**Background**

We build camera drones in small numbers for film crews. A pilot wearing goggles flies them close to cars and actors. The crews now want to fly full cinema cameras this way. They need a coaxial octocopter: eight rotors in four over-and-under pairs, with the camera on top of the nose and the battery packs on the tail.

**Goals**

- Carry a 6 kg camera at 11.4 kg take-off mass, packs included. Empty mass without packs: 3.5 kg.
- Lift 440 N at full throttle, in bursts of 3 s.
- Set the camera by hand, on the ground, from 45° nose up to 45° nose down, and shift it at least 30 mm fore and aft.
- Let cameras up to 150 mm wide sit between the propellers.
- Isolate the camera from rotor vibration, and keep it captive if the isolation fails.
- Tilt the pilot's own camera from level to at least 35° up.

**Constraints**

- 60 aircraft a year.
- Transport case 820 x 700 x 220 mm inside, with propellers and antennas fitted, camera and packs off, mount level.
- Nothing that turns comes within 40 mm of flat ground.
- Hard landings of 3 g on two corners; dry weather, up to 40 °C in the sun.
- Supply: the crews' two 6S packs in series, 44.4 V (50.4 V full), on 7 mm bullet connectors rated 150 A steady. Unplugging takes up to 100 N.
- Must accept: the crews' quick-release adapter (two 1/4-20 threads 21 mm apart), a 12 V, 10 A camera supply on XT60, a flight controller with M3 holes on a 30.5 mm square, a 21 mm wide pilot camera with M2 side threads, and SMA video antennas.
- Cost aim: 900 euros for airframe and camera mount, without motors and electronics.
- We have milling, turning, routing, laser cutting, filament printing and small moulding in house, and suppliers for sheet metal, castings, composites, circuit boards, rubber and surface treatment.

# The design

**What a full-throttle climb does to the frame**

At 11.4 kg the aircraft weighs 112 N, so a rotor pair hovers at 28 N on average. At 440 N a pair pulls 110 N and the aircraft accelerates upward with 3.9 times its weight in thrust. The 6 kg camera then presses on its mount with 440 × 6 / 11.4 = 232 N. These two loads, 110 N at each arm tip and 232 N at the camera, size the structure. A hard landing puts 3 × 112 / 2 = 168 N on a foot.

**Propellers between the case and the camera**

The camera sits at the height of the upper propellers, so it needs a lane between the front discs. With 10 mm to spare beside a 150 mm camera, 13 inch propellers need 170 + 2 × 330 = 830 mm, wider than the case. Ten-inch discs fit easily, but their smaller area costs about 10 % more hover power. Twelve-inch discs would fit too, but they ask about 9 % more torque for the same thrust, and so heavier motors. I take 11 inch (279 mm). The front axes stand 458 mm apart, which leaves a lane of 179 mm. The rear axes stand 430 mm apart and 345 mm behind, which leaves 66 mm between front and rear discs.

**Lower shafts off the grass**

The lower motors hang upside down, and their shafts reach 56 mm below their seats. Flat arms would need feet about 92 mm tall to keep 40 mm of clearance, and the antennas would then stand 250 mm high, too tall for the case. So the arms rise steeply from a low body and then run out to the motors. The feet stay 33 mm tall and the shaft tips hang 44 mm above the ground.

**Arms that hardly bend**

Each arm is one piece of 7075 aluminium, 16 mm wide and 12 mm high in the beam, with a 4 mm deep flute in each side behind the phase wires. At the beam's inner end the moment is 110 × 133 = 14.6 N m. The fluted section has a modulus of 346 mm³, so the stress is 42 MPa. The beam's tip moves about 0.6 mm. In phenolic laminate, at about a ninth of the stiffness, it would move 5 mm and blur the flight controller's corrections. Carbon would be lighter, but 16 mm carbon plate works against the cost aim.

The arm is symmetrical, so one part serves all four corners. Two dowels in the bottom plate set its sweep: 36.5° in front, 39° behind. It is milled from both sides. A milled tip mount takes its end. The lower motor screws to the pocket's floor, the upper one to a 3 mm aluminium plate over it.

**A body of two cheap sheets**

Two 4 mm plates clamp the arm roots 25 mm apart. Tied together, they are about 40 times as stiff in bending as one 8 mm plate, and most of the electronics lie protected between them. That depth lets me use routed phenolic laminate where a single plate would ask for carbon. An arm root loads each plate with about 110 × 185 / 29 = 700 N in its own plane.

**Holding the camera at an angle**

With the adapter slid forward, the 232 N acts 84 mm ahead of the tilt hinge: 19.5 N m. Clamping the hinge itself would need over 5 kN of friction at a screw's small radius. Instead a 33 mm strut props the platform, and its feet slide along slots in two milled cheeks. The strut pushes along the slot with about 1,830 N at 1° of tilt, 1,400 N at 5° and 620 N at 23°. At 0° the slot ends take the push. Two M4 screws of class 10.9, waxed and tightened to 3 N m, clamp with about 5 kN each. Over two faces each, at a friction of 0.12, they hold about 2,400 N. The outer face helps only through the screw's stiffness in bending, and the inner faces alone hold 1,200 N, too little below about 8°. So this has to be tested, and if the feet slip, strut and cheeks need meshing teeth.

The mount tilts 0 to 50° nose up. For nose-down shots it is turned round on the same four holes, without its bridge. That avoids a taller two-way mount. The adapter slides 35 mm on two 1/4-20 screws sunk in a channel.

**A soft mount that can't let go**

The mount stands on a 3 mm laminate plate between six pairs of silicone gel bushings. Their mean position is y = -70 mm, between the two ends of the camera's slide (-56 and -91). With the mount turned round, the camera sits at y = -39 to -4, and the rear bushings carry most of it. An aluminium sleeve through each pair limits the squeeze. A 21 mm washer over a 10 mm hole keeps the plate captive if the gel tears.

**Torque, power and the connectors' limit**

Each rotor is a bought outrunner: 490 rpm/V, 0.78 N m rated, 1.17 N m peak. Torque follows thrust, so a hover asks 1.17 × 112 / 440 = 0.30 N m. The propeller sits directly on the 6 mm shaft, in two 6 x 13 x 5 ball bearings, which carry about 55 N of thrust.

At peak torque and 17,400 rpm a pair gets 4.3 kW. Ideal lift of 110 N through one 279 mm disc takes 3.0 kW, so the propellers must turn 70 % of their power into lift. That has to be tested.

A hover takes about 60 A, full throttle about 460 A, or 58 A for each 120 A controller. The pack connectors carry 150 A steadily. Held there between 3 s bursts in every 30 s, they would heat like a steady √((3 × 460² + 27 × 150²) / 30) = 203 A, which is over the rating. So the flight controller, which reads a Hall sensor, must hold the total to 100 A and allow one 3 s burst a minute. The model still has 150 A and a burst every 30 s. Current rises with thrust to the power 1.5, so 100 A sustains about 156 N, 1.4 times the weight.

**Wires, heat and the compass**

The controllers sit in pairs on the arm risers, in the open air just outside the propeller discs. Three phase wires run along each side of the beam under ties. The pack leads, 8 mm thick, twist one full turn round each other beside the compass to cancel most of their field. A heavy-copper board distributes the current. The camera's 12 V lead has slack for the gel's travel and ends in a female plug that covers its live contacts. The pins in the camera socket's mouth are live too, but lie inside its shroud.

**Feet and holders**

The feet are moulded in TPU, which gives on landing. One shape fits all corners, and the tool needs no slides. Their soles stand at y = -74 and 67 mm. Holders are filament printed, since at 60 aircraft a year they don't repay tools: ASA beside controllers, power board and connectors, PETG elsewhere.

**Assembly and service**

Each arm is finished with motors and controllers, set on its dowels and screwed from below. Feet, standoffs, power board, flight controller and small modules follow, then the top plate, connectors, camera mount and finally the propellers. Changing an arm means taking off its foot, the camera mount and the connector clamps, lifting the top plate and unsoldering the arm's feeds.

**Check against the brief**

The model below doesn't have the lighter frame, the 100 A limit or the mount further back (or longer tail) named here. All three must be in before release.

- Payload 6 kg: carried on paper, to be tested in flight.
- Lift 440 N: to be tested. It is available only in one 3 s burst a minute, and only when camera and packs balance midway between the front and rear rotors. With a level camera slid forward it is missed: even 1.9 kg of packs would have to lie 6 × 91 / 1.9 = 287 mm behind the middle, and the tail ends at 237 mm. The mount must move back or the tail grow.
- Empty mass 3.5 kg: missed. Motors 1.1, propellers 0.2, arms with tips 0.8, plates and holders 0.8, camera mount 0.5, electronics 0.5 and wiring 0.2 make about 4.1 kg. At 11.4 kg that leaves 1.3 kg for packs instead of 1.9, and shortens the flight. Arms, plates, holders and mount would have to lose 0.6 of their 2.1 kg, probably in carbon, whose saving and price have to be worked out. Smaller packs are no way out: to balance a level camera, even slid back, 1.3 kg would have to lie 6 × 56 / 1.3 = 258 mm behind the middle, past the end of the tail. May the frame go past the cost aim for this?
- Camera tilt 45° each way: met, 50°, but nose down means rebuilding the mount. Holding the angle at full throttle: to be tested, above all just above level, where the clamp's margin is thinnest and ordinary stainless screws would not hold.
- Camera shift: met, 35 mm. Camera width: met, a 179 mm lane.
- Isolation: to be tested. Captive camera: met, the 21 mm washers can't pass the 10 mm holes.
- Pilot camera tilt: met, 40°.
- Case: met, 737 x 624 x 191 mm. Ground clearance: met, 44 mm when standing; how much of it the soft feet give up in a hard landing is to be tested.
- Landing at 3 g and 40 °C sun: to be tested.
- Interfaces: met, with adapter screws 21 mm apart, 12 V and 10 A on XT60, M3 bolts on a 30.5 mm square, a 21.2 mm cage with M2 screws, SMA jacks and 7 mm bullets. Pack current: missed as drawn, 203 A against 150 A. One 3 s burst a minute and 100 A for the rest of it would heat the contacts like a steady √((3 × 460² + 57 × 100²) / 60) = 142 A, or 149 A if a burst draws a tenth more than estimated, too close to call before the current is measured. The bursts still reach three times the 150 A rating, so the contacts' heating is to be tested, as is the 100 N pull. There is no main switch or main fuse; pulling a plug isolates the packs.
- Cost: not costed, and to be priced before release. Laminate plates, one common arm and printed holders serve it.

design.py (build123d, millimetres) builds the pieces and their assembly, and ends with product, the parts list, where each made piece names the folder of its shop programs. Its other words: bodies: what moves as one, the first standing still; joins: how the copies of a body hold; joints: a tree, each at 0 in the pose drawn; holds_by: the pair that keeps a setting, or hand, or load; stops: copies that meet at the end of a range; loops: pins that close a linkage; cables: drawn only; order: each copy with the way it comes from, and how far; show: about six seconds of the product at work; along: threaded on before the wire is fixed; in_place: wound, tied or threaded where it sits; carries: the load of its use; yearly: how many are made in a year; spec: the ratings, loads, sizes and flows of such a product; drives: what moves each axis; tools: tool points with their payload; balances: it walks, flies, swims or balances. Part 1 of 3:

FILE: design.py
"""Akira X8 cinema drone: eight coaxial rotors on four gull-wing arms. The nose points to -y."""
import math

from build123d import *


UP = (Align.CENTER, Align.CENTER, Align.MIN)
DOWN = (Align.CENTER, Align.CENTER, Align.MAX)
SIDES = (1, -1)
CLEAR = {2: 2.4, 3: 3.4, 4: 4.5}  # ISO 273 medium clearance holes
TAP_DRILL = {3: 2.5, 4: 3.3}
PITCH = {2: 0.4, 3: 0.5, 4: 0.7}
REAM_OVER = 0.03  # a dowel pin slips or turns in a hole reamed that much over
REAM_UNDER = 0.02  # and is pressed into one reamed that much under
EDGE_BREAK = 0.3

# Body: two plates with the arm roots between them
FOOT_H = 33
PLATE_T = 4
BODY_GAP = 25
FLOOR_Z = FOOT_H + PLATE_T  # upper face of the bottom plate
ROOF_Z = FLOOR_Z + BODY_GAP  # underside of the top plate
DECK_Z = ROOF_Z + PLATE_T
TAIL_HALF, TAIL_Y = 42, 237
NOSE_Y, NOSE_NOTCH = -161, (13, -141)
NOSE_POSTS = [(s * 20, -132) for s in SIDES]
TAIL_POSTS = [(s * 37, 155) for s in SIDES]
STRAP_X, STRAP_SLOT_W = 36.5, 3.6
STRAP_SLOTS = [(114, 52), (194, 56)]  # middle, length

# Arms: x runs outward and z = 0 is the motor pad's top, on the motor axis
FRONT_MOTOR, FRONT_SWEEP = (229, -173), 36.5
REAR_MOTOR, REAR_SWEEP = (215, 172), 39
PAD_Z, PAD_T, PAD_HALF, PAD_END = 115, 15, 19.5, 32
BEAM_W, BEAM_H = 16, 12
KNEE_X, KNEE_SLOPE = -110, 14
RISER_AT, RISER_LEAN, RISER_W = (-162.5, -46), 22, 20
ROOT_TOP, ROOT_BOTTOM = ROOF_Z - PAD_Z, FLOOR_Z - PAD_Z
ROOT_END, TONGUE_T, BOSS_ENDS, BOSS_HALF = -216, 9, (-190, -180), 12  # the arm's root between the plates
ROOT_SCREWS = [(-211, 0, 4)] + [(-185, s * 8, 3) for s in SIDES]  # x, y, thread
ROOT_THREAD, ROOT_PINS, ROOT_PIN, ROOT_PIN_DEEP = 10.5, (-194, -178), (3, 10), 6.5  # two dowels set the arm's sweep
FLUTE_FROM, FLUTE_SLOPE, FLUTE_W, FLUTE_DEEP = -60, 32, 7, 4  # lightens the beam behind the phase wires
TIP_BOLTS = [(26.5, 14), (26.5, -14), (-45, 0)]
MOTOR_PLATE_T, MOTOR_PLATE_END, PAD_FLOOR = 3, -51, PAD_T - BEAM_H
PAD_START, PAD_BEVEL, SPAR_END, SPAR_PLAY = -52, 2.5, -18, 0.04  # the arm ends inside the tip mount
PEG_AT, PEG_L, PEG_W, SADDLE_FROM = 6, 22, 10, -6  # window in the riser that locates the saddles
TIE_RUNS = (-66, -98, -125)

# Feet, in the arm's x: heel, toe, width and corner radius
FOOT_TOP, FOOT_SOLE, FOOT_SEAT = (-207, -173, 26, 5), (-177, -156, 18, 7), 3
FOOT_SCREWS, FOOT_WALL, FOOT_DRAFT = (-202, -186), 6, 1

# Motors: z = 0 is the mounting face
BELL_D, BELL_FROM, BELL_TO = 45, 7.5, 29.5
STATOR_D, STATOR_H, STATOR_Z, SLOTS, POLES = 32, 20, 8, 12, 14
AIR_GAP, MAGNET_T, TOOTH_W, YOKE_R = 0.3, 3.3, 3.4, 9.7
BASE_D, BASE_T, TUBE_D, TUBE_H = 36, 5, 15.5, 29
BEARING_D, BEARING_W, BEARING_Z = 13, 5, (3, 24)  # 686
SHAFT_D, COLLAR_Z, SEAT_Z, SHAFT_TIP = 6, 30.5, 35, 56
MOTOR_PCD, MOTOR_EYE = 19, 8
MOTOR_HOLES = [(MOTOR_PCD / 2 * math.cos(math.radians(a)), MOTOR_PCD / 2 * math.sin(math.radians(a))) for a in range(45, 360, 90)]
BOOT_AT, BOOT_PITCH, BOOT_Z = (-17, 0), 3.15, 2.3  # the three phases leave here

# Propellers, 11 x 4.5 inch
PROP_D, PROP_PITCH, HUB_D, HUB_H = 279.4, 114.3, 20, 11
BLADE = [(8, 5.5, 12, 6.5, 20), (16, 7, 15.5, 5.5, 24), (28, 11, 26, 4.2, 27), (41, 12.5, 33, 3.4, None), (58, 12.5, 32, 2.8, None),
         (80, 11.5, 28, 2.3, None), (102, 10, 23, 1.8, None), (120, 7.5, 17, 1.4, None), (132, 5.5, 11.5, 1.1, None),
         (PROP_D / 2 - 0.1, 3, 6, 0.8, None)]  # radius, leading edge, chord, thickness, angle where the pitch doesn't set it
BLADE_ANGLES = [80, 193, 102, -11, 152, 24, 27, 148]  # upper and lower of each arm

# Speed controllers: z runs up the riser, y away from the arm's middle plane
ESC_W, ESC_FROM, ESC_TO, ESC_IN, ESC_OUT = 30, -19, 21, 15, 25
ESC_BOARD_Y, ESC_BOARD_ENDS = 21, (-31, 32)
PHASE_PITCH, PHASE_Z, FEED_X, FEED_Z = 8.5, 28, 8, -27.5
COVER_T, COVER_PLAY = 1.6, 0.25
COVER_HALF, COVER_OUT = ESC_W / 2 + COVER_PLAY + COVER_T, ESC_OUT + COVER_T
CAP_D, CAP_L, CAP_AT = 12.5, 25, (32.2, -20)
THIN_TIE, WIDE_TIE = (2.5, 0.9, (5, 3.8, 4.7)), (3.6, 1.2, (6.4, 4.6, 6.2))  # width, thickness, head

# Isolated camera plate
DAMPERS = [(s * x, y) for x, y in ((28.5, -151), (52.5, -67), (60, 8.5)) for s in SIDES]
GEL_D, GEL_NECK, GEL_LOW, GEL_HIGH = 17, 10, 7.5, 3.5  # heights as fitted
GEL_SQUEEZE = 0.12  # each half is that much higher when free, and is drawn into what it presses
CAMERA_PLATE_T, WASHER_D, WASHER_T = 3, 21, 2
SLEEVE_D, SLEEVE_L = 6, GEL_LOW + CAMERA_PLATE_T + GEL_HIGH
MOUNT_Z = DECK_Z + GEL_LOW + CAMERA_PLATE_T
XT60_Y, XT60_SIZE, XT60_NOSE, XT60_PITCH, FILTER_SIZE = -112, (23, 20, 10), 19, 7.2, (26, 16, 10)
XT60_PLUG, XT60_SEAT, LEAD_WINDOW_Y = (15.5, 14, 8), 7, -66  # the supply comes up through a window and plugs into the filter's back
XT60_PIN_D, XT60_PIN_L, XT60_BARREL_D, XT60_SHROUD, XT60_KEY, XT60_PLAY = 3.5, 6.5, 4.4, 1, 2.5, 0.1  # XT60 mating face: plus on the flat side, minus on the bevelled one
TIE_WINDOW_AT, TIE_WINDOW, SOCKET_TIE_Y = (31, -108), (7.5, 13), -106.5

# Tilt mount: the platform hinges at its rear, and a strut whose feet slide along the cheeks props it. Lengths run rearward from the hinge.
# It tilts 0 to 50 degrees nose up; turned round on the cheeks' four holes, without its bridge, 0 to 50 nose down.
HINGE_Y, HINGE_H = -7, 20.5
TILT, TILT_LIMIT = 23, 50
CHEEK_X, CHEEK_T, CHEEK_FRONT, RAIL_H, LIP_L, LIP_H, POST_HALF = 25.5, 10, -93, 12.5, 3, 15.5, 5
CHEEK_MID, CHEEK_BOLT, CHEEK_SCREW, CHEEK_THREAD = CHEEK_X + CHEEK_T / 2, -79, -2, 8
SLOT_H, SLOT_W = 8, 4.2  # a key in the clamp screws passes over the middle dampers' washers and behind their screws
TICKS, TICK_L, TICK_W = range(0, TILT_LIMIT + 1, 10), 7, 0.5  # the tilt scale
BRIDGE_T, BRIDGE_H, BRIDGE_LOW, BRIDGE_SCREW_X, BRIDGE_NOTCH = 7, 22, 12, 21, (24, 16.5)  # the notch's centre and radius
BRIDGE_AT = POST_HALF - BRIDGE_T / 2
STRUT_AT, STRUT_L, STRUT_T, STRUT_BEVEL, STRUT_SHOULDER, STRUT_ARCH = -24, 33, 8, 1.5, 19.5, (14, 5)  # the arch's half width and height
STRUT_RECESS = (22, 17, 1.5)  # width, height, depth
PIVOT_PIN, EAR_W, EAR_PLAY, LUG_R = (4, 16), 8, 0.1, 4.5  # dowel pins, pressed into cheeks and strut, turn in the platform's lugs
EAR_X = CHEEK_X - EAR_W
PLATFORM_T, PLATFORM_HALF, PLATFORM_ENDS, PIN_GROOVE = 6.5, 35.5, (-98, -8.5), (5, 2.5)
SLIDE, SLIDE_SLOT_W, CHANNEL_W, LEDGE_T = (0, 35), 6.5, 13, 2.6  # forward is positive; the screws' heads lie sunk in a channel
TRIPOD_D, TRIPOD_PITCH, TRIPOD_L, TRIPOD_SCREWS = 6.35, 1.27, 12.7, (20.5, -0.5)  # 1/4-20 UNC x 1/2

# Quick release
RELEASE_AT, RELEASE_HALF, RELEASE_T, RELEASE_REAR = -49, 33, 12, 65.5
JAW_H, JAW_SLOPE, JAW_TIP, JAW_WALL = 4.5, 60, (17.5, 57.5), 4  # both jaws overhang the camera plate's dovetail
JAW_UNDERCUT = JAW_H / math.tan(math.radians(JAW_SLOPE))
LEVER_Y, LEVER_ANGLE, LEVER_H = -44.5, -24, 10
CAM_R, CAM_THROW, CAM_LOBE = 10, 2.5, 209  # the hub is eccentric: it closes 3.7 on the plate, and locks 11 degrees short of its dead centre
LEVER_RANGE, LEVER_STOP = (-84, 24), (6, 155)  # shut and open; the stop pin's radius and angle
LEVEL_AT, LEVEL_L, LEVEL_Z = (-37.5, 47.5), 40, 7

# Pilot camera
PILOT_AT, PILOT_TILT, PILOT_RANGE = (-151, 47), 18, (0, 40)
PILOT_W, PILOT_BODY, PILOT_LOCK = 21, 20, 6
CAGE_WALL, CAGE_H = 3, BODY_GAP  # the plates clamp it

# Electronics inside the body
STACK = [(x * 15.25, y * 15.25) for x in SIDES for y in SIDES]  # 30.5 mm flight controller pattern
HEXAGON_STANDOFF_M = 3  # thread, major diameter
HEXAGON_STANDOFF_L = 5  # length
HEXAGON_STANDOFF_AF = 5.5  # width across flats
HEXAGON_STANDOFF_DEPTH = 2.5  # thread depth from each end; half of L where it runs right through
BOARD_HALF, BOARD_ENDS, BOARD_T, BOARD_LIFT = 33, (-51, 60), 3.2, 3
BOARD_Z, BOARD_CORNER, STACK_HOLE = FLOOR_Z + BOARD_LIFT, 3, 3.2
CONTROLLER_Z, GROMMET_H = BOARD_Z + BOARD_T + HEXAGON_STANDOFF_L, 4.6
TRAY_FLOOR, TRAY_RIM, TRAY_BOSS = 0.8, 1.6, 8
FEED_PADS = {"front": [((15, -45), (28, -43)), ((28, -9), (28, -20))], "rear": [((28, 53), (28, 42)), ((28, 20), (28, 31))]}  # (plus, minus): end side, waist side
PACK_PADS, PACK_LEAD_D = ((2, 33), (-2, 51)), 8
AUX_PADS = {"camera": ((28, 9), (28, 2)), "system": ((-28, 9), (-28, 2)), "sense": ((-3, -27), (3, -27))}
VIDEO_AT, VIDEO_SIZE = (0, -94), (38, 44, 14.5)
VIDEO_SCREWS = [(x * 12.75, y * 12.75) for x in SIDES for y in SIDES]  # 25.5 mm pattern
CAMERA_BEC_AT, CAMERA_BEC = (30, 112), (20, 46, 13)
SYSTEM_BEC_AT, SYSTEM_BEC = (-29, 84), (16, 26, 6)
RECEIVER_AT, RECEIVER = (-45, -3), (20, 13, 4)
BUZZER_AT, BUZZER = (46, -2), (18, 11, 7)
SENSOR_AT, SENSOR, SENSOR_BORE = (12, 69), (20, 11, 23), 13

# Antennas and satellite module
POST_AT, POST_SCREWS = (63, -5), (-4, 4)
SMA_AT, SMA_RISE, SMA_YAW, SMA_D, SMA_PITCH, SMA_WALL = (66, -19, 55.5), 15, 4, 6.35, 0.706, 6  # 1/4-36 UNS
SMA_FLATS, SMA_FLANGE = 8, 2
MAST = [(22, 0), (50, 2), (82, 7), (108, 21), (128, 42), (140, 65), (146, 85)]  # along and above the jack's axis
DIPOLE_AT, DIPOLE_RISE, DIPOLE_ARMS = (87, 0, 56), 57, (111, 52)
GPS_AT, GPS_W, GPS_SEAT, GPS_FOOT, GPS_BOLTS = (-58, 121), 30, 13, 5, [(-34, 111), (-34, 131)]

# Tail
PLUG_Z, PLUG_BODY_D, PLUG_FROM = ROOF_Z - 10, 15, 222
CLAMP_AT, CLAMP_SPAN, CLAMP_L, CLAMP_SPLIT = (29, 231.5), 13.5, 11, 0.4
CLAMP_WAIST, CLAMP_GAP, CLAMP_NUT_AT = 8, 1.5, 5.5  # under the connectors' axes
BULLET_D = 7  # AS150 contacts
GRIP_W, GRIP_ENDS, GRIP_T = 62, (103, 224), 3
TREAD_PITCH, TREAD_ROWS, TREAD_LINE, TREAD_DEEP = 16, range(-50, 51, 10), 0.2, 0.3
TREAD_MARKS = [(-5.5, -1), (5.5, -2.5), (5.5, 1), (1, 4)], [(-6, -4.5), (6.5, 0), (-6, 4.5), (-4, 0)]  # rows of fins and of darts, in turn
TREAD = [[((column - (3 - row % 2) / 2) * TREAD_PITCH + dx, y + dy) for dx, dy in TREAD_MARKS[row % 2]] for row, y in enumerate(TREAD_ROWS) for column in range(4 - row % 2)]
FRONT_PAD_Y, FRONT_PAD = 36, [(-29, 13), (-18, -13), (18, -13), (29, 13)]
STRAP_W, STRAP_T, STRAPS = 24, 2, [(127, 70), (204, 59)]  # place, height of the slack loop
STRAP_RUN = STRAP_X - (STRAP_SLOT_W - STRAP_T) / 2  # a strap lies against the inner edges of its slots


def polar(radius, degrees, about=(0, 0)):
    return about[0] + radius * math.cos(math.radians(degrees)), about[1] + radius * math.sin(math.radians(degrees))


def rounded(corners):
    """A face through corners (x, y) or (x, y, radius)."""
    with BuildSketch() as face:
        Polygon(*[c[:2] for c in corners], align=None)
        for x, y, radius in (c for c in corners if len(c) > 2):
            fillet(face.vertices().sort_by_distance((x, y, 0))[0], radius)
    return face.sketch


def about_y(half):
    """Corners of one side, and their mirror image across the y axis."""
    return half + [(-c[0], *c[1:]) for c in reversed(half)]


def about_x(half):
    return half + [(c[0], -c[1], *c[2:]) for c in reversed(half)]


def arc_slot(radius, start, sweep, width):
    with BuildSketch() as slot:
        SlotArc(Edge.make_circle(radius, start_angle=start, end_angle=start + sweep), width)
    return slot.sketch


def turned(profile):
    """A solid of revolution about z from (radius, z) corners."""
    with BuildPart() as part:
        with BuildSketch(Plane.XZ):
            Polygon(*profile, align=None)
        revolve(axis=Axis.Z)
    return part.part


def drill_hole(d, depth):
    """A blind hole that runs from z = 0 down, and ends in the drill's point."""
    return turned([(0, 0), (0, -depth - 0.3 * d), (d / 2, -depth), (d / 2, 0)])


def tapped(d, depth):
    """A blind tapped hole that runs from z = 0 down."""
    core, floor = TAP_DRILL[d] / 2, depth + 3 * PITCH[d]
    return turned([(0, 0), (0, -floor - 0.6 * core), (core, -floor), (core, -depth), (d / 2, -depth), (d / 2, 0)])


# Places of the arms: front +x, front -x, rear +x, rear -x
ARMS = [Pos(s * x, y, PAD_Z) * Rot(0, 0, 90 - s * (90 - sweep)) for (x, y), sweep in ((FRONT_MOTOR, -FRONT_SWEEP), (REAR_MOTOR, REAR_SWEEP)) for s in SIDES]
RISER = Pos(RISER_AT[0], 0, RISER_AT[1]) * Rot(0, RISER_LEAN, 0)
FLIP = Rot(180, 0, 0)


def at(place, x=0, y=0, z=0):
    """A point given in that place's own coordinates."""
    return tuple(round(v, 3) for v in (place * Pos(x, y, z)).position)


def tab(arm, x, y, radius):
    """A plate's corner, given along and across one of the +x arms."""
    return (*at(ARMS[arm], x, y)[:2], radius)


def root_holes():
    return [(*at(arm, x, y)[:2], CLEAR[d]) for arm in ARMS for x, y, d in ROOT_SCREWS]


def cheek_holes(d):
    return [(s * CHEEK_MID, HINGE_Y + y, d) for s in SIDES for y in (CHEEK_BOLT, CHEEK_SCREW)]


def drilled(outline, openings, holes):
    """A plate's face: its outline less openings and (x, y, diameter) holes."""
    with BuildSketch() as face:
        add(outline)
        for opening in openings:
            add(opening, mode=Mode.SUBTRACT)
        for x, y, d in holes:
            with Locations((x, y)):
                Circle(d / 2, mode=Mode.SUBTRACT)
    return face.sketch



def make_top_plate():
    half = [(*NOSE_NOTCH, 4), (NOSE_NOTCH[0], NOSE_Y, 4), (40, NOSE_Y, 11), (41, -88, 18), (60, -76, 8), tab(0, -188, -13.5, 5), tab(0, -179.5, -13.5, 3),
            tab(0, -179.5, 13.5, 3), (72, -34, 30), (71, 30, 30), tab(2, -179.5, -13.5, 3), tab(2, -179.5, 13.5, 3), tab(2, -194, 13.5, 8),
            (TAIL_HALF, 68, 12), (TAIL_HALF, TAIL_Y, 4)]
    screws = NOSE_POSTS + TAIL_POSTS + DAMPERS + [(s * CLAMP_AT[0], CLAMP_AT[1]) for s in (1, 0, -1)]
    reliefs = cheek_holes(10)  # room for the mount's nuts as the gel gives
    with BuildPart() as plate:
        with BuildSketch():
            add(drilled(rounded(about_y(half)), [], root_holes() + reliefs + [(x, y, CLEAR[3]) for x, y in screws]))
            for y, length in STRAP_SLOTS:
                with Locations(*[(s * STRAP_X, y) for s in SIDES]):
                    SlotOverall(length, STRAP_SLOT_W, rotation=90, mode=Mode.SUBTRACT)
        extrude(amount=PLATE_T)
    return plate.part


def make_bottom_plate():
    half = [(26, -138, 5), (26, -82, 20), tab(0, -201, -14, 22), tab(0, -174, -14, 4), tab(0, -174, 14, 4), (70, -32, 20), (70, 28, 20),
            tab(2, -174, -14, 4), tab(2, -174, 14, 4), (TAIL_HALF, 56, 10), (TAIL_HALF, 162, 5)]
    screws = NOSE_POSTS + TAIL_POSTS + STACK + GPS_BOLTS + [(s * POST_AT[0], POST_AT[1] + y) for s in SIDES for y in POST_SCREWS]
    holes = root_holes() + [(x, y, CLEAR[3]) for x, y in screws] + [(VIDEO_AT[0] + x, VIDEO_AT[1] + y, CLEAR[2]) for x, y in VIDEO_SCREWS]
    holes += [(*at(arm, x)[:2], d) for arm in ARMS for places, d in ((ROOT_PINS, ROOT_PIN[0] + REAM_OVER), (FOOT_SCREWS, CLEAR[3])) for x in places]
    with BuildPart() as plate:
        with BuildSketch():
            add(drilled(rounded(about_y(half)), [], holes))
            for y, width, length in ((VIDEO_AT[1], 14, 34), (112, 28, 72)):  # cooling windows, clear of the live board
                with Locations((0, y)):
                    RectangleRounded(width, length, 6, mode=Mode.SUBTRACT)
        extrude(amount=PLATE_T)
    return plate.part


def make_camera_plate():
    half = [(17, -141, 5), (17, -162, 10), (40, -162, 11), (40, -140, 8), (43.5, -134, 8), (43.5, -82, 10), (63.5, -76, 10), (63.5, -58, 9), (51.5, -50, 14),
            (51.5, -10, 20), (71, 0, 10), (71, 19.5, 10.5), (52, 19.5, 10), (42, 10, 12)]
    holes = [(x, y, GEL_NECK) for x, y in DAMPERS] + cheek_holes(CLEAR[4]) + [(s * BRIDGE_SCREW_X, HINGE_Y + BRIDGE_AT, CLEAR[3]) for s in SIDES]
    with BuildPart() as plate:
        with BuildSketch():
            add(drilled(rounded(about_y(half)), [], holes))
            with Locations(*[(s * TIE_WINDOW_AT[0], TIE_WINDOW_AT[1]) for s in SIDES]):
                RectangleRounded(*TIE_WINDOW, 1.7, mode=Mode.SUBTRACT)  # for straps and the socket's tie
            with Locations((0, LEAD_WINDOW_Y)):
                RectangleRounded(XT60_PLUG[0] + 3.5, XT60_PLUG[1], 4, mode=Mode.SUBTRACT)
        extrude(amount=CAMERA_PLATE_T)
    return plate.part


def motor_plate_outline(play=0):
    edge = PAD_HALF - 1.6 + play
    return rounded(about_x([(MOTOR_PLATE_END - play, -8.5 - play, 5), (-14, -edge, 38), (PAD_END - 1.6 + play, -edge, 3.4 + play), (PAD_END - 1.6 + play, -10 + play, 3.4 + play),
                            (23 + play, -5.5 + play, 6)]))


def make_motor_plate():
    with BuildPart() as plate:
        extrude(drilled(motor_plate_outline(), [], [(0, 0, MOTOR_EYE)] + [(x, y, CLEAR[3]) for x, y in MOTOR_HOLES + TIP_BOLTS]), amount=MOTOR_PLATE_T)
    return plate.part


def make_damper_washer():
    with BuildPart() as washer:
        Cylinder(WASHER_D / 2, WASHER_T, align=UP)
        Hole(CLEAR[3] / 2)
    return washer.part


def make_damper_sleeve():
    """Limits the gel's squeeze and keeps the camera captive"""
    with BuildPart() as sleeve:
        Cylinder(SLEEVE_D / 2, SLEEVE_L, align=UP)
        chamfer(sleeve.edges().filter_by(GeomType.CIRCLE), EDGE_BREAK)
        Hole(3 / 2)
    return sleeve.part


# Arm

def riser(across, along):
    """A point of the arm's side, given across and along the riser."""
    x, _, z = at(RISER, across, 0, along)
    return x, z


def meet(across, depth):
    """Where an edge of the riser meets the knee's slope, that far under the beam's top."""
    slope, (x, z) = math.tan(math.radians(KNEE_SLOPE)), riser(across, 0)
    lean = math.radians(RISER_LEAN)
    line = slope * (x - KNEE_X) - depth / math.cos(math.radians(KNEE_SLOPE))
    return riser(across, (line - z) / (math.cos(lean) - slope * math.sin(lean)))


def riser_at_height(across, z):
    return riser(across, (z - riser(across, 0)[1]) / math.cos(math.radians(RISER_LEAN)))


def knee(depth):
    return KNEE_X + depth * math.tan(math.radians(KNEE_SLOPE / 2)), -depth


def arm_side():
    """Its outer end steps down under the motor plate."""
    half, step, ramp = RISER_W / 2, MOTOR_PLATE_END - 0.2, 5
    with BuildSketch() as side:
        add(rounded([(ROOT_END, ROOT_BOTTOM, 1), (*riser_at_height(half, ROOT_BOTTOM), 8), (*meet(half, BEAM_H), 20), (*knee(BEAM_H), 60), (SPAR_END, -BEAM_H, 1), (SPAR_END, 0),
                     (*knee(0), 72), (*meet(-half, 0), 30), (*riser_at_height(-half, ROOT_TOP), 5), (ROOT_END, ROOT_TOP, 1)]))
        with Locations((step - ramp, -MOTOR_PLATE_T)):
            RectangleRounded(50, 3 * ramp, ramp, align=(Align.MIN, Align.MIN), mode=Mode.SUBTRACT)
    return side.sketch


def arm_flute():
    middle = knee(BEAM_H / 2)
    with BuildSketch() as flute:
        with BuildLine(mode=Mode.PRIVATE) as line:
            FilletPolyline((FLUTE_FROM, middle[1]), middle, polar(FLUTE_SLOPE, 180 + KNEE_SLOPE, middle), radius=66)
        SlotArc(line.wire(), FLUTE_W)
    return flute.sketch


def saddle_window():
    with BuildSketch() as window:
        with Locations(riser(0, PEG_AT)):
            SlotOverall(PEG_L, PEG_W, rotation=90 - RISER_LEAN)
    return window.sketch


def make_arm():
    """One piece from the body's screws to the tip mount."""
    with BuildPart() as arm:
        extrude(Plane.XZ * drilled(arm_side(), [saddle_window()], []), amount=BEAM_W / 2, both=True)
        for s in SIDES:
            extrude(Plane.XZ.offset(s * BEAM_W / 2) * arm_flute(), amount=FLUTE_DEEP, dir=(0, s, 0), mode=Mode.SUBTRACT)
        with Locations(*[(BOSS_ENDS[0], s * (TONGUE_T + BEAM_W) / 2, ROOT_BOTTOM) for s in SIDES]):
            Box(BOSS_ENDS[0] - ROOT_END, BEAM_W, BODY_GAP, align=(Align.MAX, Align.CENTER, Align.MIN), mode=Mode.SUBTRACT)
        with Locations((sum(BOSS_ENDS) / 2, 0, ROOT_BOTTOM)):
            Box(BOSS_ENDS[1] - BOSS_ENDS[0], 2 * BOSS_HALF, BODY_GAP, align=UP)
        for x, y, d in ROOT_SCREWS:
            with Locations((x, y, ROOT_BOTTOM)):
                Cylinder(TAP_DRILL[d] / 2, BODY_GAP, align=UP, mode=Mode.SUBTRACT)
            with Locations((x, y, ROOT_BOTTOM), (x, y, ROOT_TOP - ROOT_THREAD)):
                Cylinder(d / 2, ROOT_THREAD, align=UP, mode=Mode.SUBTRACT)
        with Locations(*[Pos(x, 0, ROOT_BOTTOM) * FLIP for x in FOOT_SCREWS]):
            add(tapped(3, ROOT_THREAD), mode=Mode.SUBTRACT)
        with Locations(*[Pos(x, 0, ROOT_BOTTOM) * FLIP for x in ROOT_PINS]):
            add(drill_hole(ROOT_PIN[0] - REAM_UNDER, ROOT_PIN_DEEP + 1), mode=Mode.SUBTRACT)
        with Locations(TIP_BOLTS[2]):
            Hole(CLEAR[3] / 2, PAD_T)
    return arm.part


def pad_outline():
    return rounded(about_x([(PAD_START, -BEAM_W / 2 - 3, 1), (-14, -PAD_HALF, 40), (PAD_END, -PAD_HALF, 5), (PAD_END, -9, 5), (24.7, -4.6, 5)]))


def pad_pocket():
    """Takes the arm's end and the heads of both motors' screws"""
    slot = BEAM_W / 2 + SPAR_PLAY
    return rounded(about_x([(PAD_START - 8, -slot), (-34, -slot, 2), (-26, -12.5, 4), (-13, -14.5, 10), (20, -14.5, 4)]))


def make_tip_mount():
    with BuildPart() as mount:
        extrude(pad_outline(), amount=PAD_T, dir=(0, 0, -1))
        chamfer(mount.faces().filter_by(Axis.Z).edges(), EDGE_BREAK)
        with BuildSketch(Plane.XZ):
            Polygon((PAD_START, -PAD_T), (PAD_START + PAD_BEVEL, -PAD_T), (PAD_START, PAD_BEVEL - PAD_T), align=None)
        extrude(amount=PAD_HALF, both=True, mode=Mode.SUBTRACT)
        extrude(motor_plate_outline(0.1), amount=MOTOR_PLATE_T, dir=(0, 0, -1), mode=Mode.SUBTRACT)
        extrude(pad_pocket(), amount=BEAM_H, dir=(0, 0, -1), mode=Mode.SUBTRACT)
        with Locations(*MOTOR_HOLES, *TIP_BOLTS):
            Hole(CLEAR[3] / 2, PAD_T)
        Hole(MOTOR_EYE / 2, PAD_T)
    return mount.part


def make_foot():
    """x is the arm's, and z = 0 lies on the bottom plate."""
    toe, lean = FOOT_TOP[1], math.atan((FOOT_SOLE[1] - FOOT_TOP[1]) / (FOOT_H - FOOT_SEAT))
    with BuildPart() as core:
        with BuildSketch(Plane.XY.offset(-FOOT_SEAT)):
            add(rounded(about_x([(FOOT_TOP[0] - 5, -7), (FOOT_SCREWS[1] + 4, -6.5, 10), (FOOT_SOLE[1] - 4, -2)])))
        extrude(amount=-FOOT_H, taper=-FOOT_DRAFT)
        split(bisect_by=Plane((toe, 0, -FOOT_SEAT), z_dir=(math.cos(lean), 0, math.sin(lean))).offset(-FOOT_WALL), keep=Keep.BOTTOM)
    with BuildPart() as foot:
        for z, (x0, x1, width, radius) in ((0, FOOT_TOP), (-FOOT_SEAT, FOOT_TOP), (-FOOT_H, FOOT_SOLE)):
            with BuildSketch(Plane.XY.offset(z)):
                with Locations(((x0 + x1) / 2, 0)):
                    RectangleRounded(x1 - x0, width, radius)
        loft(ruled=True)
        add(core.part, mode=Mode.SUBTRACT)
        with Locations(*[(x, 0) for x in FOOT_SCREWS]):
            Hole(CLEAR[3] / 2, FOOT_SEAT)
        with Locations(*[(x, y) for x, y, _ in ROOT_SCREWS[1:]]):
            Hole(3.1, 2)  # over the heads of the arm's screws
    return foot.part



def make_controller_saddle():
    """Keyed in the riser's window"""
    with BuildPart() as saddle:
        with BuildSketch(Plane.XZ.offset(-ESC_IN)):
            with Locations((0, (SADDLE_FROM + ESC_TO) / 2)):
                RectangleRounded(ESC_W - 4, ESC_TO - SADDLE_FROM, 2)
        extrude(amount=ESC_IN - BEAM_W / 2)
        with BuildSketch(Plane.XZ.offset(-BEAM_W / 2)):
            with Locations((0, PEG_AT)):
                SlotOverall(PEG_L - 0.5, PEG_W - 0.5, rotation=90)
        extrude(amount=4)
        chamfer(saddle.faces().sort_by(Axis.Y)[0].edges(), 0.6)
    return saddle.part


def make_controller_cover():
    low, brow, high = -25, 23, 30
    with BuildPart() as cover:
        with BuildSketch(Plane.XY.offset(low)):
            with Locations((0, (ESC_IN + COVER_OUT) / 2)):
                Rectangle(2 * COVER_HALF, COVER_OUT - ESC_IN)
            with Locations((0, (ESC_IN + ESC_OUT) / 2)):
                Rectangle(ESC_W + 2 * COVER_PLAY, ESC_OUT - ESC_IN, mode=Mode.SUBTRACT)
        extrude(amount=high - low)
        with Locations((0, ESC_OUT, brow)):
            Box(ESC_W + 2 * COVER_PLAY, 2 * COVER_OUT, high, align=UP, mode=Mode.SUBTRACT)  # open over the phase terminals
        with BuildSketch(Plane.YZ):  # ribs at both ends of the heat spreader
            for z, tip in ((ESC_FROM - COVER_PLAY - 0.6, 0.6), (ESC_TO + COVER_PLAY + 1.2, 0.4)):
                Polygon((ESC_OUT, z - 1.2), (ESC_OUT, z + tip), (ESC_OUT - 1.2, z + tip), (ESC_OUT - 1.2, z), align=None)
        extrude(amount=ESC_W / 2 + COVER_PLAY, both=True)
        with BuildSketch(Plane.XZ.offset(-COVER_OUT)):
            with Locations(*[(x, z) for x in (-7, 7) for z in (-7, 10)]):
                SlotOverall(9, 5)
            with Locations((-6, 18), (6, 18)):
                SlotOverall(10, 2.4)
        extrude(amount=COVER_T, mode=Mode.SUBTRACT)
        with Locations(Pos(0, *CAP_AT) * Rot(0, 90, 0)):
            Cylinder(CAP_D / 2 + 0.02, 2 * COVER_HALF, mode=Mode.SUBTRACT)  # the capacitor's bed
    return cover.part


def make_camera_cage():
    """z = 0 stands on the bottom plate, and y = 0 is the pilot camera's pivot."""
    inner, back, pivot = PILOT_W / 2 + 0.1, NOSE_POSTS[0][1] - PILOT_AT[0], PILOT_AT[1] - FLOOR_Z
    with BuildPart() as cage:
        with BuildSketch():
            add(rounded(about_y([(inner, back - 2), (inner, -9, 1), (inner + 5, -9, 2), (26, 6, 4), (26, back + 5, 4)])))
            with Locations(*[(x, back) for x, _ in NOSE_POSTS]):
                Circle(3.3, mode=Mode.SUBTRACT)
        extrude(amount=CAGE_H)
        with Locations((0, back, pivot)):
            Box(10, 14, CAGE_H, align=UP, mode=Mode.SUBTRACT)  # for the camera's lead
        for s in SIDES:
            with BuildSketch(Plane.YZ.offset(s * (inner + CAGE_WALL))):
                Polygon((-4, pivot - 7), (10, pivot - 7), (10, pivot + 5), (3, pivot + 12), (-4, pivot + 5), align=None)
            extrude(amount=s * 15, mode=Mode.SUBTRACT)
        with BuildSketch(Plane.YZ):
            with Locations((0, pivot)):
                Circle(CLEAR[2] / 2)
                add(arc_slot(PILOT_LOCK, -PILOT_RANGE[1], PILOT_RANGE[1] - PILOT_RANGE[0], CLEAR[2]))
        extrude(amount=inner + CAGE_WALL, both=True, mode=Mode.SUBTRACT)
    return cage.part


def jack_place(side):
    """z points out along the video antenna's jack, from the outer face of its post."""
    return Pos(side * SMA_AT[0], *SMA_AT[1:]) * Rot(0, 0, 90 - side * (90 - SMA_YAW)) * Rot(0, 90 - SMA_RISE, 0)


def make_left_antenna_post():
    """Carries a video jack and a receiver dipole between the plates"""
    home = Pos(-POST_AT[0], -POST_AT[1], -FLOOR_Z)
    jack, height = home * jack_place(1), BODY_GAP - 0.3
    with BuildPart() as post:
        with BuildSketch():
            RectangleRounded(9, 16, 2)
        extrude(amount=height)
        with Locations((-1, -11, height)):
            Box(14, 20, 15.5, align=DOWN)
        for z, align in ((0, UP), (-SMA_WALL - SMA_FLANGE, DOWN)):  # flats square to the jack
            with Locations(jack * Pos(0, -1.5, z)):
                Box(24, 14.5, 8, align=align, mode=Mode.SUBTRACT)
        with BuildSketch(Plane(jack).offset(-SMA_WALL)):  # keeps the jack, and with it the bent mast, from turning
            RegularPolygon(SMA_FLATS / 2 + 0.15, 6, major_radius=False, rotation=30)
        extrude(amount=-SMA_FLANGE, mode=Mode.SUBTRACT)
        with Locations(jack):
            Cylinder(SMA_D / 2 + 0.25, 20, mode=Mode.SUBTRACT)
        with Locations(Pos(at(home, POST_AT[0], *DIPOLE_AT[1:])) * Rot(0, 90, 0)):
            Cylinder(2.15, 20, mode=Mode.SUBTRACT)
        with Locations(*[(0, y) for y in POST_SCREWS]):
            Cylinder(2, 6, align=UP, mode=Mode.SUBTRACT)  # heat-set inserts
    return post.part


def make_right_antenna_post():
    with BuildPart() as post:
        add(mirror(make_left_antenna_post(), Plane.YZ))
    return post.part


def make_satellite_bracket():
    """A tray that reaches out from the bottom plate."""
    toe, seat, rim = GPS_BOLTS[0][0] - GPS_AT[0] + 5, GPS_W / 2 + 0.3, GPS_W / 2 + 2
    with BuildPart() as bracket:
        with BuildSketch(Plane.XZ):
            add(rounded([(toe, 0), (toe, GPS_FOOT), (rim, GPS_FOOT, 1), (rim, GPS_SEAT + 3), (seat, GPS_SEAT + 3), (seat, GPS_SEAT), (-seat, GPS_SEAT), (-seat, GPS_SEAT + 3),
                         (-rim, GPS_SEAT + 3), (-rim, GPS_SEAT - 4, 2), (3, GPS_SEAT - 4, 4), (rim - 5, 0)]))
        extrude(amount=rim, both=True)
        with Locations(*[(x - GPS_AT[0], y - GPS_AT[1]) for x, y in GPS_BOLTS]):
            Hole(CLEAR[3] / 2 + 0.1, GPS_FOOT)
    return bracket.part


def connector_half(waist):
    """Lies round a black and a red connector; z runs along the connectors."""
    outer = ROOF_Z - PLUG_Z
    with BuildPart() as half:
        with BuildSketch():
            with Locations(*[(s * CLAMP_SPAN, 0) for s in SIDES]):
                Circle(outer - 0.1)
            Rectangle(2 * CLAMP_SPAN, 2 * waist)
            with Locations(*[(s * CLAMP_SPAN, 0) for s in SIDES]):
                Circle(PLUG_BODY_D / 2, mode=Mode.SUBTRACT)
            Rectangle(CLAMP_SPAN / 2, 2 * CLAMP_GAP, mode=Mode.SUBTRACT)
            split(bisect_by=Plane.XZ.offset(-CLAMP_SPLIT), keep=Keep.BOTTOM)
        extrude(amount=CLAMP_L / 2, both=True)
        with Locations(Rot(90, 0, 0)):
            Cylinder(CLEAR[3] / 2 + 0.1, 3 * outer, mode=Mode.SUBTRACT)
    return half.part


def make_connector_clamp():
    """Draws the two into the saddle, and keeps its nut from turning"""
    with BuildPart() as clamp:
        add(connector_half(CLAMP_WAIST))
        with BuildSketch(Plane.XZ.offset(-CLAMP_NUT_AT)):
            RegularPolygon(5.8 / 2, 6, major_radius=False)
        extrude(amount=-CLAMP_WAIST, mode=Mode.SUBTRACT)
    return clamp.part


def make_connector_saddle():
    """One piece under both bolts, so that pulling a plug can't swivel it"""
    half = connector_half(ROOF_Z - PLUG_Z)
    with BuildPart() as saddle:
        with Locations(*[(s * CLAMP_AT[0], 0) for s in SIDES]):
            add(half)
        with Locations((0, ROOF_Z - PLUG_Z)):
            Box(2 * (CLAMP_AT[0] - CLAMP_SPAN), 2.4, CLAMP_L, align=(Align.CENTER, Align.MAX, Align.CENTER))
    return saddle.part


def make_board_tray():
    """Insulates the distribution board from the bottom plate, and bears it all round its edge"""
    with BuildPart() as tray:
        with BuildSketch():
            offset(board_outline(), TRAY_RIM / 2)
        extrude(amount=BOARD_LIFT)
        with BuildSketch(Plane.XY.offset(TRAY_FLOOR)):
            offset(board_outline(), -TRAY_RIM / 2)
            with Locations(*STACK):
                Circle(TRAY_BOSS / 2, mode=Mode.SUBTRACT)
        extrude(amount=BOARD_LIFT, mode=Mode.SUBTRACT)
        with Locations(*STACK):
            Hole(CLEAR[3] / 2)
    return tray.part


# Tilt mount: flat pieces lie in xy

def strut_ends(tilt):
    """The strut's foot and head, along and above the camera plate."""
    head = polar(STRUT_AT, -tilt, (0, HINGE_H))
    return (head[0] - math.sqrt(STRUT_L ** 2 - (head[1] - SLOT_H) ** 2), SLOT_H), head


def cheek_face(side):
    """x runs rearward on the left cheek. The slot's ends are the tilt stops."""
    top, lip = HINGE_H + POST_HALF, CHEEK_FRONT + LIP_L
    corners = [(CHEEK_FRONT, 0), (POST_HALF, 0), (POST_HALF, top, POST_HALF - 0.2), (-POST_HALF, top, POST_HALF - 0.2), (-POST_HALF, RAIL_H, 2.5), (lip, RAIL_H, 2.5), (lip, LIP_H),
               (CHEEK_FRONT, LIP_H)]
    level, steep = (strut_ends(tilt)[0][0] for tilt in (0, TILT_LIMIT))
    with BuildSketch() as face:
        add(rounded([(side * x, *rest) for x, *rest in corners]))
        with Locations((side * (level + steep) / 2, SLOT_H)):
            SlotOverall(steep - level + 4, SLOT_W, mode=Mode.SUBTRACT)
    return face.sketch


def make_left_cheek():
    with BuildPart() as cheek:
        extrude(cheek_face(1), amount=CHEEK_T, dir=(0, 0, 1))
        with Locations((0, HINGE_H)):
            Hole((PIVOT_PIN[0] - REAM_UNDER) / 2)
        with Locations(Pos(CHEEK_BOLT, 0, CHEEK_T / 2) * Rot(90, 0, 0)):
            Hole(CLEAR[4] / 2)
        with Locations(Pos(CHEEK_SCREW, 0, CHEEK_T / 2) * Rot(90, 0, 0)):
            add(tapped(4, CHEEK_THREAD), mode=Mode.SUBTRACT)
        with BuildSketch(Plane.XZ.offset(-RAIL_H)):
            with Locations(*[(strut_ends(tilt)[0][0], CHEEK_T / 2) for tilt in TICKS]):
                SlotCenterToCenter(TICK_L, TICK_W, rotation=90)
        extrude(amount=0.45 * TICK_W, taper=45, mode=Mode.SUBTRACT)
    return cheek.part


def make_right_cheek():
    with BuildPart() as cheek:
        add(mirror(make_left_cheek(), Plane.YZ))
    return cheek.part


def bridge_outline():
    """Its ends are low, under the platform's hinge lugs."""
    shoulder = EAR_X - 0.5
    with BuildSketch() as face:
        add(rounded(about_y([(CHEEK_X, 0), (CHEEK_X, BRIDGE_LOW), (shoulder, BRIDGE_LOW, 2.5), (shoulder, BRIDGE_H)])))
        with Locations((0, BRIDGE_NOTCH[0])):
            Circle(BRIDGE_NOTCH[1], mode=Mode.SUBTRACT)
    return face.sketch


def make_tilt_bridge():
    with BuildPart() as bridge:
        extrude(bridge_outline(), amount=BRIDGE_T, dir=(0, 0, 1))
        with Locations(*[Pos(s * BRIDGE_SCREW_X, 0, BRIDGE_T / 2) * Rot(90, 0, 0) for s in SIDES]):
            add(tapped(3, CHEEK_THREAD), mode=Mode.SUBTRACT)
    return bridge.part


def strut_outline():
    """y runs from the feet's axis up to the head's."""
    end, (arch, rise) = STRUT_T / 2, STRUT_ARCH
    return rounded(about_y([(arch, rise, 7), (arch, -end), (CHEEK_X, -end), (CHEEK_X, STRUT_L + end), (EAR_X, STRUT_L + end), (EAR_X, STRUT_SHOULDER, 3.5)]))


def strut_recess():
    width, height, _ = STRUT_RECESS
    return rounded(about_y([(width / 2, -STRUT_T), (width / 2, height, width / 2 - 1)]))


def make_tilt_strut():
    """The clamp screws' threads are in its feet."""
    with BuildPart() as strut:
        extrude(strut_outline(), amount=STRUT_T / 2, both=True)
        ends = strut.edges().filter_by(Axis.X).group_by(Axis.Y)
        chamfer(ends[0] + ends[-1], STRUT_BEVEL)
        extrude(Plane.XY.offset(STRUT_T / 2) * strut_recess(), amount=STRUT_RECESS[2], dir=(0, 0, -1), mode=Mode.SUBTRACT)
        for y, d in ((0, 4), (STRUT_L, PIVOT_PIN[0] - REAM_UNDER)):
            with Locations(Pos(0, y) * Rot(0, 90, 0)):
                Hole(d / 2)
    return strut.part


def platform_outline():
    front, rear = PLATFORM_ENDS
    outer, inner = CHEEK_X - EAR_PLAY, EAR_X
    return rounded(about_y([(PLATFORM_HALF, front, 2), (PLATFORM_HALF, rear, 1), (outer, rear, 2.5), (outer, LUG_R, 1), (inner, LUG_R, 1), (inner, rear, 2.5)]))


def platform_lugs():
    """Two for the hinge, and two between the strut's ears."""
    with BuildSketch() as lugs:
        for x0, x1, y in ((EAR_X, CHEEK_X - EAR_PLAY, 0), (CHANNEL_W / 2, EAR_X - EAR_PLAY, STRUT_AT)):
            with Locations(*[(s * (x0 + x1) / 2, y) for s in SIDES]):
                RectangleRounded(x1 - x0, 2 * LUG_R, 1)
    return lugs.sketch


def platform_windows():
    """The strut's ears swing in them"""
    with BuildSketch() as windows:
        with Locations(*[(s * (EAR_X + EAR_W / 2), STRUT_AT - 3.5) for s in SIDES]):
            RectangleRounded(EAR_W + 2 * EAR_PLAY, 25, 2.5)
    return windows.sketch


def slide_slot(width):
    first, last = RELEASE_AT + TRIPOD_SCREWS[1] - SLIDE[1], RELEASE_AT + TRIPOD_SCREWS[0] - SLIDE[0]
    with BuildSketch() as slot:
        with Locations((0, (first + last) / 2)):
            SlotCenterToCenter(last - first, width, rotation=90)
    return slot.sketch


def make_tilt_platform():
    """Lies on its back, with the hinge on the x axis. The slot's ends stop the slide."""
    with BuildPart() as platform:
        extrude(drilled(platform_outline(), [platform_windows(), slide_slot(SLIDE_SLOT_W)], []), amount=PLATFORM_T, dir=(0, 0, -1))
        extrude(slide_slot(CHANNEL_W), amount=PLATFORM_T - LEDGE_T, dir=(0, 0, -1), mode=Mode.SUBTRACT)
        with Locations(*[(s * CHEEK_MID, STRUT_AT) for s in SIDES]):
            Box(CHEEK_T, *PIN_GROOVE, align=DOWN, mode=Mode.SUBTRACT)  # the way in for the strut's pins
        extrude(platform_lugs(), amount=LUG_R, dir=(0, 0, 1))
        with Locations(*[Pos(0, y) * Rot(0, 90, 0) for y in (0, STRUT_AT)]):
            Hole((PIVOT_PIN[0] + REAM_OVER) / 2)
    return platform.part


# Rubber pads and the distribution board

def make_battery_pad():
    with BuildPart() as pad:
        with BuildSketch():
            RectangleRounded(GRIP_W, GRIP_ENDS[1] - GRIP_ENDS[0], 2)
        extrude(amount=GRIP_T)
        with BuildSketch(Plane.XY.offset(GRIP_T)):
            for corners in TREAD:
                with BuildSketch(mode=Mode.PRIVATE) as line:
                    Polygon(*corners, align=None)
                    offset(amount=TREAD_LINE / 2, kind=Kind.INTERSECTION)
                    offset(amount=-TREAD_LINE, mode=Mode.SUBTRACT)
                add(line.sketch)
        extrude(amount=-TREAD_DEEP, mode=Mode.SUBTRACT)
    return pad.part


def make_front_pad():
    with BuildPart() as pad:
        extrude(rounded([(x, y, 1.5) for x, y in FRONT_PAD]), amount=GRIP_T, dir=(0, 0, 1))
    return pad.part


def board_outline():
    return rounded(about_y([(BOARD_HALF, y, BOARD_CORNER) for y in BOARD_ENDS]))


def make_distribution_board():
    """Heavy-copper board between the packs and the eight controllers"""
    with BuildPart() as board:
        extrude(drilled(board_outline(), [], [(x, y, STACK_HOLE) for x, y in STACK]), amount=BOARD_T, dir=(0, 0, 1))
    return board.part


# Bought: the outrunner motor, part by part

def make_motor_base():
    with BuildPart() as base:
        with BuildSketch():
            Circle(BASE_D / 2)
            with PolarLocations(BASE_D / 2 + 1, 3, -90, 270):
                Circle(6.5, mode=Mode.SUBTRACT)
            with Locations(BOOT_AT):
                RectangleRounded(8, 11.5, 0.6)
            with Locations(*MOTOR_HOLES):
                Circle(3 / 2, mode=Mode.SUBTRACT)
        extrude(amount=BASE_T)
        with Locations((BOOT_AT[0], BOOT_AT[1], 0.6)):
            Box(15, 3 * BOOT_PITCH + 0.3, BASE_T, align=UP, mode=Mode.SUBTRACT)  # channel for the phases
        with Locations((0, 0, BASE_T)):
            Cylinder(TUBE_D / 2, TUBE_H - BASE_T, align=UP)
        Hole(BEARING_D / 2 - 1)
        for z0, z1 in ((0, BEARING_Z[0] + BEARING_W), (BEARING_Z[1], TUBE_H)):
            with Locations((0, 0, z0)):
                Cylinder(BEARING_D / 2, z1 - z0, align=UP, mode=Mode.SUBTRACT)
    return base.part


def make_motor_stator():
    """Twelve-tooth stack of insulated 0.2 mm silicon steel sheets"""
    with BuildPart() as stator:
        with BuildSketch(Plane.XY.offset(STATOR_Z)):
            Circle(STATOR_D / 2)
            Circle(STATOR_D / 2 - 1, mode=Mode.SUBTRACT)
            with PolarLocations(STATOR_D / 2, SLOTS, 180 / SLOTS):
                Rectangle(4, 1.6, mode=Mode.SUBTRACT)
            with PolarLocations(12.2, SLOTS):
                Rectangle(6.4, TOOTH_W)
            Circle(YOKE_R)
            Circle(TUBE_D / 2, mode=Mode.SUBTRACT)
        extrude(amount=STATOR_H)
    return stator.part


def make_motor_winding():
    with BuildPart() as coil:
        for radius, width in ((YOKE_R + 0.1, 4.8), (14.4, 7.2)):
            with BuildSketch(Plane.YZ.offset(radius)):
                with Locations((0, STATOR_Z + STATOR_H / 2)):
                    RectangleRounded(width, STATOR_H + 4.4, 2)
        loft()
        with Locations((12, 0, STATOR_Z)):
            Box(8, TOOTH_W + 0.1, STATOR_H, align=UP, mode=Mode.SUBTRACT)
    with BuildPart() as winding:
        with PolarLocations(0, SLOTS):
            add(coil.part)
        add(turned([(10.5, 6), (12, 6), (12, 7.2), (10.5, 7.2)]))  # the links from coil to coil
        for k in (-1, 0, 1):  # each phase's tail
            y = BOOT_AT[1] + k * BOOT_PITCH
            with BuildLine() as tail:
                FilletPolyline((BOOT_AT[0] - 4, y, BOOT_Z), (-13, y, BOOT_Z), (-11.5, 1.4 * y, STATOR_Z - 1.2), radius=1.2)
            with BuildSketch(Plane.YZ.offset(BOOT_AT[0] - 4)):
                with Locations((y, BOOT_Z)):
                    Circle(0.8)
            sweep(path=tail.wire())
    return winding.part


def make_motor_bearing():
    """Shielded ball bearing 686"""
    bore, outer, w = SHAFT_D / 2, BEARING_D / 2, BEARING_W
    return turned([(bore, 0), (4.1, 0), (4.1, 0.3), (5.6, 0.3), (5.6, 0), (outer, 0), (outer, w), (5.6, w), (5.6, w - 0.3), (4.1, w - 0.3), (4.1, w), (bore, w)])


def make_motor_bell():
    inner, outer = STATOR_D / 2 + AIR_GAP + MAGNET_T, BELL_D / 2
    return turned([(inner, BELL_FROM + 0.5), (outer - 1.5, BELL_FROM), (outer - 0.5, BELL_FROM), (outer, BELL_FROM + 0.5), (outer, BELL_TO), (inner, BELL_TO)])

def make_motor_magnets():
    """Fourteen poles on their bed of glue"""
    inner = STATOR_D / 2 + AIR_GAP
    with BuildPart() as magnets:
        with BuildSketch(Plane.XY.offset(STATOR_Z)):
            Circle(inner + MAGNET_T)
            Circle(inner, mode=Mode.SUBTRACT)
            with PolarLocations(inner, POLES):
                Rectangle(2 * MAGNET_T - 0.8, 1.2, mode=Mode.SUBTRACT)
        extrude(amount=STATOR_H)
    return magnets.part


def make_motor_cap():
    outer, rim = BELL_D / 2, BELL_TO + 3
    with BuildPart() as cap:
        add(turned([(SHAFT_D / 2, COLLAR_Z), (6, COLLAR_Z), (7, 31), (outer - 2.5, 30.8), (outer - 2.5, BELL_TO), (outer, BELL_TO), (outer, BELL_TO + 1.1),
                    (outer - 0.4, BELL_TO + 1.5), (outer, BELL_TO + 1.9), (outer - 0.5, rim), (outer - 2, rim), (8, SEAT_Z - 1.2), (7.5, SEAT_Z), (SHAFT_D / 2, SEAT_Z)]))
        with BuildSketch(Plane.XY.offset(BELL_TO)):
            Circle(outer - 2.6)
            Circle(8.2, mode=Mode.SUBTRACT)
            with PolarLocations(14, 10):
                Rectangle(14, 1.6, mode=Mode.SUBTRACT)  # ten spokes
        extrude(amount=6, mode=Mode.SUBTRACT)
    return cap.part


def make_motor_shaft():
    """A collar carries the cap, and the retaining screw's head lies under the lower bearing"""
    r, run = SHAFT_D / 2, SHAFT_D / 2 - 0.02
    return turned([(0, 0.6), (3.6, 0.6), (4, 1.4), (4, BEARING_Z[0] - 0.05), (run, BEARING_Z[0] - 0.05), (run, TUBE_H + 0.05), (4, TUBE_H + 0.05), (5.5, COLLAR_Z - 0.6),
                   (5.5, COLLAR_Z), (r, COLLAR_Z), (r, SHAFT_TIP - 0.5), (r - 0.5, SHAFT_TIP), (1.2, SHAFT_TIP), (1.2, SHAFT_TIP - 6), (0, SHAFT_TIP - 6)])


def make_propeller(hand):
    """hand 1 turns anticlockwise seen from above; z = 0 is the hub's middle."""
    with BuildPart() as blade:
        for radius, lead, chord, thick, angle in BLADE:
            angle = angle or math.degrees(math.atan(PROP_PITCH / (2 * math.pi * radius))) + 2
            camber = 0.03 * chord * (radius > 20)
            foil = [(1, -0.15), (0.7, camber - 0.3 * thick), (0.3, camber - 0.5 * thick), (0.08, -0.33 * thick), (0, 0), (0.08, 0.4 * thick), (0.3, camber + 0.5 * thick),
                    (0.7, camber + 0.33 * thick), (1, 0.15)]
            turn = Rot(0, 0, angle)
            points = [(hand * y, z + radius / 100) for y, z, _ in (at(turn, lead - f * chord, h) for f, h in foil)]
            with BuildSketch(Plane.YZ.offset(radius)):
                with BuildLine():
                    Spline(*points)
                    Line(points[-1], points[0])
                make_face()
        loft()
    with BuildPart() as propeller:
        Cylinder(HUB_D / 2 + 1, HUB_H)
        chamfer(propeller.edges().filter_by(GeomType.CIRCLE), 1)
        with PolarLocations(0, 3):
            add(blade.part)
        Hole(SHAFT_D / 2 + 0.02)
    return propeller.part


# Bought: electronics

def make_speed_controller():
    """The transistors and heat spreaders on both sides of the board."""
    with BuildPart() as body:
        with Locations((0, (ESC_IN + ESC_OUT) / 2, ESC_FROM)):
            Box(ESC_W, ESC_OUT - ESC_IN, ESC_TO - ESC_FROM, align=UP)
        chamfer(body.edges().filter_by(Axis.Z), 0.6)
        with Locations((0, ESC_BOARD_Y, 0)):
            Box(ESC_W - 2, 1.6, 80, mode=Mode.SUBTRACT)
    return body.part


def make_controller_board():
    low, high = ESC_BOARD_ENDS
    with BuildPart() as board:
        with Locations((0, ESC_BOARD_Y, low)):
            Box(ESC_W - 2, 1.6, high - low, align=UP)
        with Locations(*[(k * PHASE_PITCH / 2, ESC_BOARD_Y, high) for k in SIDES]):
            Box(1.5, 2, 7, align=DOWN, mode=Mode.SUBTRACT)
        with Locations(*[Pos(k * PHASE_PITCH, ESC_BOARD_Y + 0.5, PHASE_Z) * Rot(-90, 0, 0) for k in (-1, 0, 1)]):
            Cone(3.3, 2, 3.4, align=UP)  # the phases' solder joints
    return board.part


def make_capacitor():
    r, end = CAP_D / 2, CAP_L / 2
    return turned([(0, -end + 0.3), (r - 1.5, -end + 0.3), (r - 1.2, -end), (r - 0.5, -end), (r, -end + 0.5), (r, end - 4), (r - 0.6, end - 3), (r, end - 2), (r, end - 0.5),
                   (r - 0.5, end), (0, end)])


def make_flight_controller():
    """With its four grommets, processor, inertial sensor and sockets"""
    with BuildPart() as board:
        with BuildSketch(Plane.XY.offset(1.5)):
            RectangleRounded(37, 37, 3)
        extrude(amount=1.6)
        with Locations(*STACK):
            Cylinder(3, GROMMET_H, align=UP)
            Hole(3.1 / 2)
        for x, y, size in ((0, 0, (12, 12, 1.5)), (0, -9, (3, 3, 1)), (8, 9, (3, 2.5, 1)), (15.5, 0, (5, 14, 3)), (-15.5, 0, (5, 14, 3)), (0, 15.5, (14, 5, 3)), (0, -15.5, (14, 5, 3))):
            with Locations((x, y, 3.1)):
                Box(*size, align=UP)
    return board.part


def make_video_unit():
    """Finned case with four M2 threads underneath"""
    width, length, height = VIDEO_SIZE
    with BuildPart() as unit:
        with BuildSketch():
            RectangleRounded(width, length, 3)
        extrude(amount=height)
        with Locations((0, 0, height)), GridLocations(4, 0, 8, 1):
            Box(1.8, length - 8, 1.5, align=DOWN, mode=Mode.SUBTRACT)
        with Locations(*VIDEO_SCREWS):
            Cylinder(1, 5, align=UP, mode=Mode.SUBTRACT)
    return unit.part


def make_module(size):
    """A small board in its shrink sleeve"""
    with BuildPart() as module:
        Box(*size, align=UP)
        fillet(module.edges().filter_by(Axis.Y).group_by(Axis.Z)[-1], min(size) / 3)
    return module.part


def make_buzzer():
    """Board, cell and sounder"""
    with BuildPart() as buzzer:
        Box(*BUZZER, align=UP)
        with Locations((3, 0, BUZZER[2])):
            Cylinder(4.5, 4, align=UP)
        with Locations((3, 0, BUZZER[2] + 4)):
            Hole(0.8, 2)
    return buzzer.part


def make_current_sensor():
    """A Hall element in a ring core; the pack's plus lead runs through its window"""
    with BuildPart() as sensor:
        Box(*SENSOR, align=UP)
        fillet(sensor.edges().filter_by(Axis.Y).group_by(Axis.Z)[-1], 6)
        with Locations(Pos(0, 0, SENSOR[2] / 2) * Rot(90, 0, 0)):
            Hole(SENSOR_BORE / 2)
    return sensor.part


def make_satellite_board():
    with BuildPart() as board:
        Box(GPS_W, GPS_W, 4, align=UP)
    return board.part


def make_satellite_ceramic():
    with BuildPart() as ceramic:
        with BuildSketch(Plane.XY.offset(4)):
            RectangleRounded(GPS_W - 1, GPS_W - 1, 3)
        extrude(amount=5)
    return ceramic.part


def make_satellite_patch():
    with BuildPart() as patch:
        with Locations((0, 0, 9)):
            Box(GPS_W - 6, GPS_W - 6, 0.3, align=UP)
            Cylinder(1.2, 0.8, align=UP)
    return patch.part


def make_pilot_camera():
    with BuildPart() as camera:
        Box(PILOT_W, PILOT_BODY, PILOT_BODY)
        fillet(camera.edges().filter_by(Axis.Y), 1.5)
        with Locations(*[Pos(s * PILOT_W / 2, y, 0) * Rot(0, s * 90, 0) for s in SIDES for y in (0, PILOT_LOCK)]):
            Hole(1, 4)
    return camera.part


def make_pilot_lens():
    """z points forward from the camera's face."""
    return turned([(0, 0), (8, 0), (8, 5), (12.3, 8), (12.3, 12.4), (11.7, 13), (8.6, 13), (8.2, 12), (4.4, 12), (4, 11.2), (2.5, 11.8), (0, 12.1)])


def make_antenna_jack():
    """SMA bulkhead jack; z = 0 is the post's outer face."""
    with BuildPart() as jack:
        with BuildSketch(Plane.XY.offset(-SMA_WALL)):
            RegularPolygon(SMA_FLATS / 2, 6, major_radius=False, rotation=30)
        extrude(amount=-SMA_FLANGE)
        add(turned([(0, -SMA_WALL - 6), (1.6, -SMA_WALL - 6), (1.6, -SMA_WALL - 1), (SMA_D / 2, -SMA_WALL - 1), (SMA_D / 2, 15), (0, 15)]))
    return jack.part


def make_jack_nut():
    with BuildPart() as nut:
        with BuildSketch():
            RegularPolygon(SMA_FLATS / 2, 6, major_radius=False, rotation=30)
            Circle(SMA_D / 2, mode=Mode.SUBTRACT)
        extrude(amount=2)
    return nut.part


def make_antenna_plug():
    with BuildPart() as plug:
        with BuildSketch(Plane.XY.offset(12)):
            RegularPolygon(SMA_FLATS / 2, 6, major_radius=False, rotation=30)
        extrude(amount=7)
        with Locations((0, 0, 10.5)):
            Cylinder(3.9, MAST[0][0] - 10.5, align=UP)
            Cylinder(SMA_D / 2, 4.5, align=UP, mode=Mode.SUBTRACT)
    return plug.part


def mast_path():
    """In the jack's coordinates; it ends upright."""
    points = [(-above, 0, along) for along, above in MAST]
    return Edge.make_spline([Vector(p) for p in points], [Vector(0, 0, 1), Vector(-math.cos(math.radians(SMA_RISE)), 0, math.sin(math.radians(SMA_RISE)))])


def make_antenna_mast():
    path = mast_path()
    with BuildPart() as mast:
        for start, end, radius in ((0, 1, 2.7), (0, 0.2, 3.8)):  # coaxial stem and its boot
            with BuildSketch(Plane.XY.offset(MAST[0][0])):
                Circle(radius)
            sweep(path=path.trim(start, end))
    return mast.part


MAST_TOP = Pos(-MAST[-1][1], 0, MAST[-1][0]) * Rot(0, SMA_RISE - 90, 0)


def make_antenna_element():
    return turned([(0, 0), (4, 0), (4, 2), (8.6, 2), (8.6, 14), (0, 14)])


def make_antenna_radome():
    return turned([(4, 0.5), (9.5, 0.5), (10.2, 1.2), (10.2, 14.8), (9.5, 15.5), (0, 15.5), (0, 14.5), (9.1, 14.5), (9.1, 2), (4, 2)])
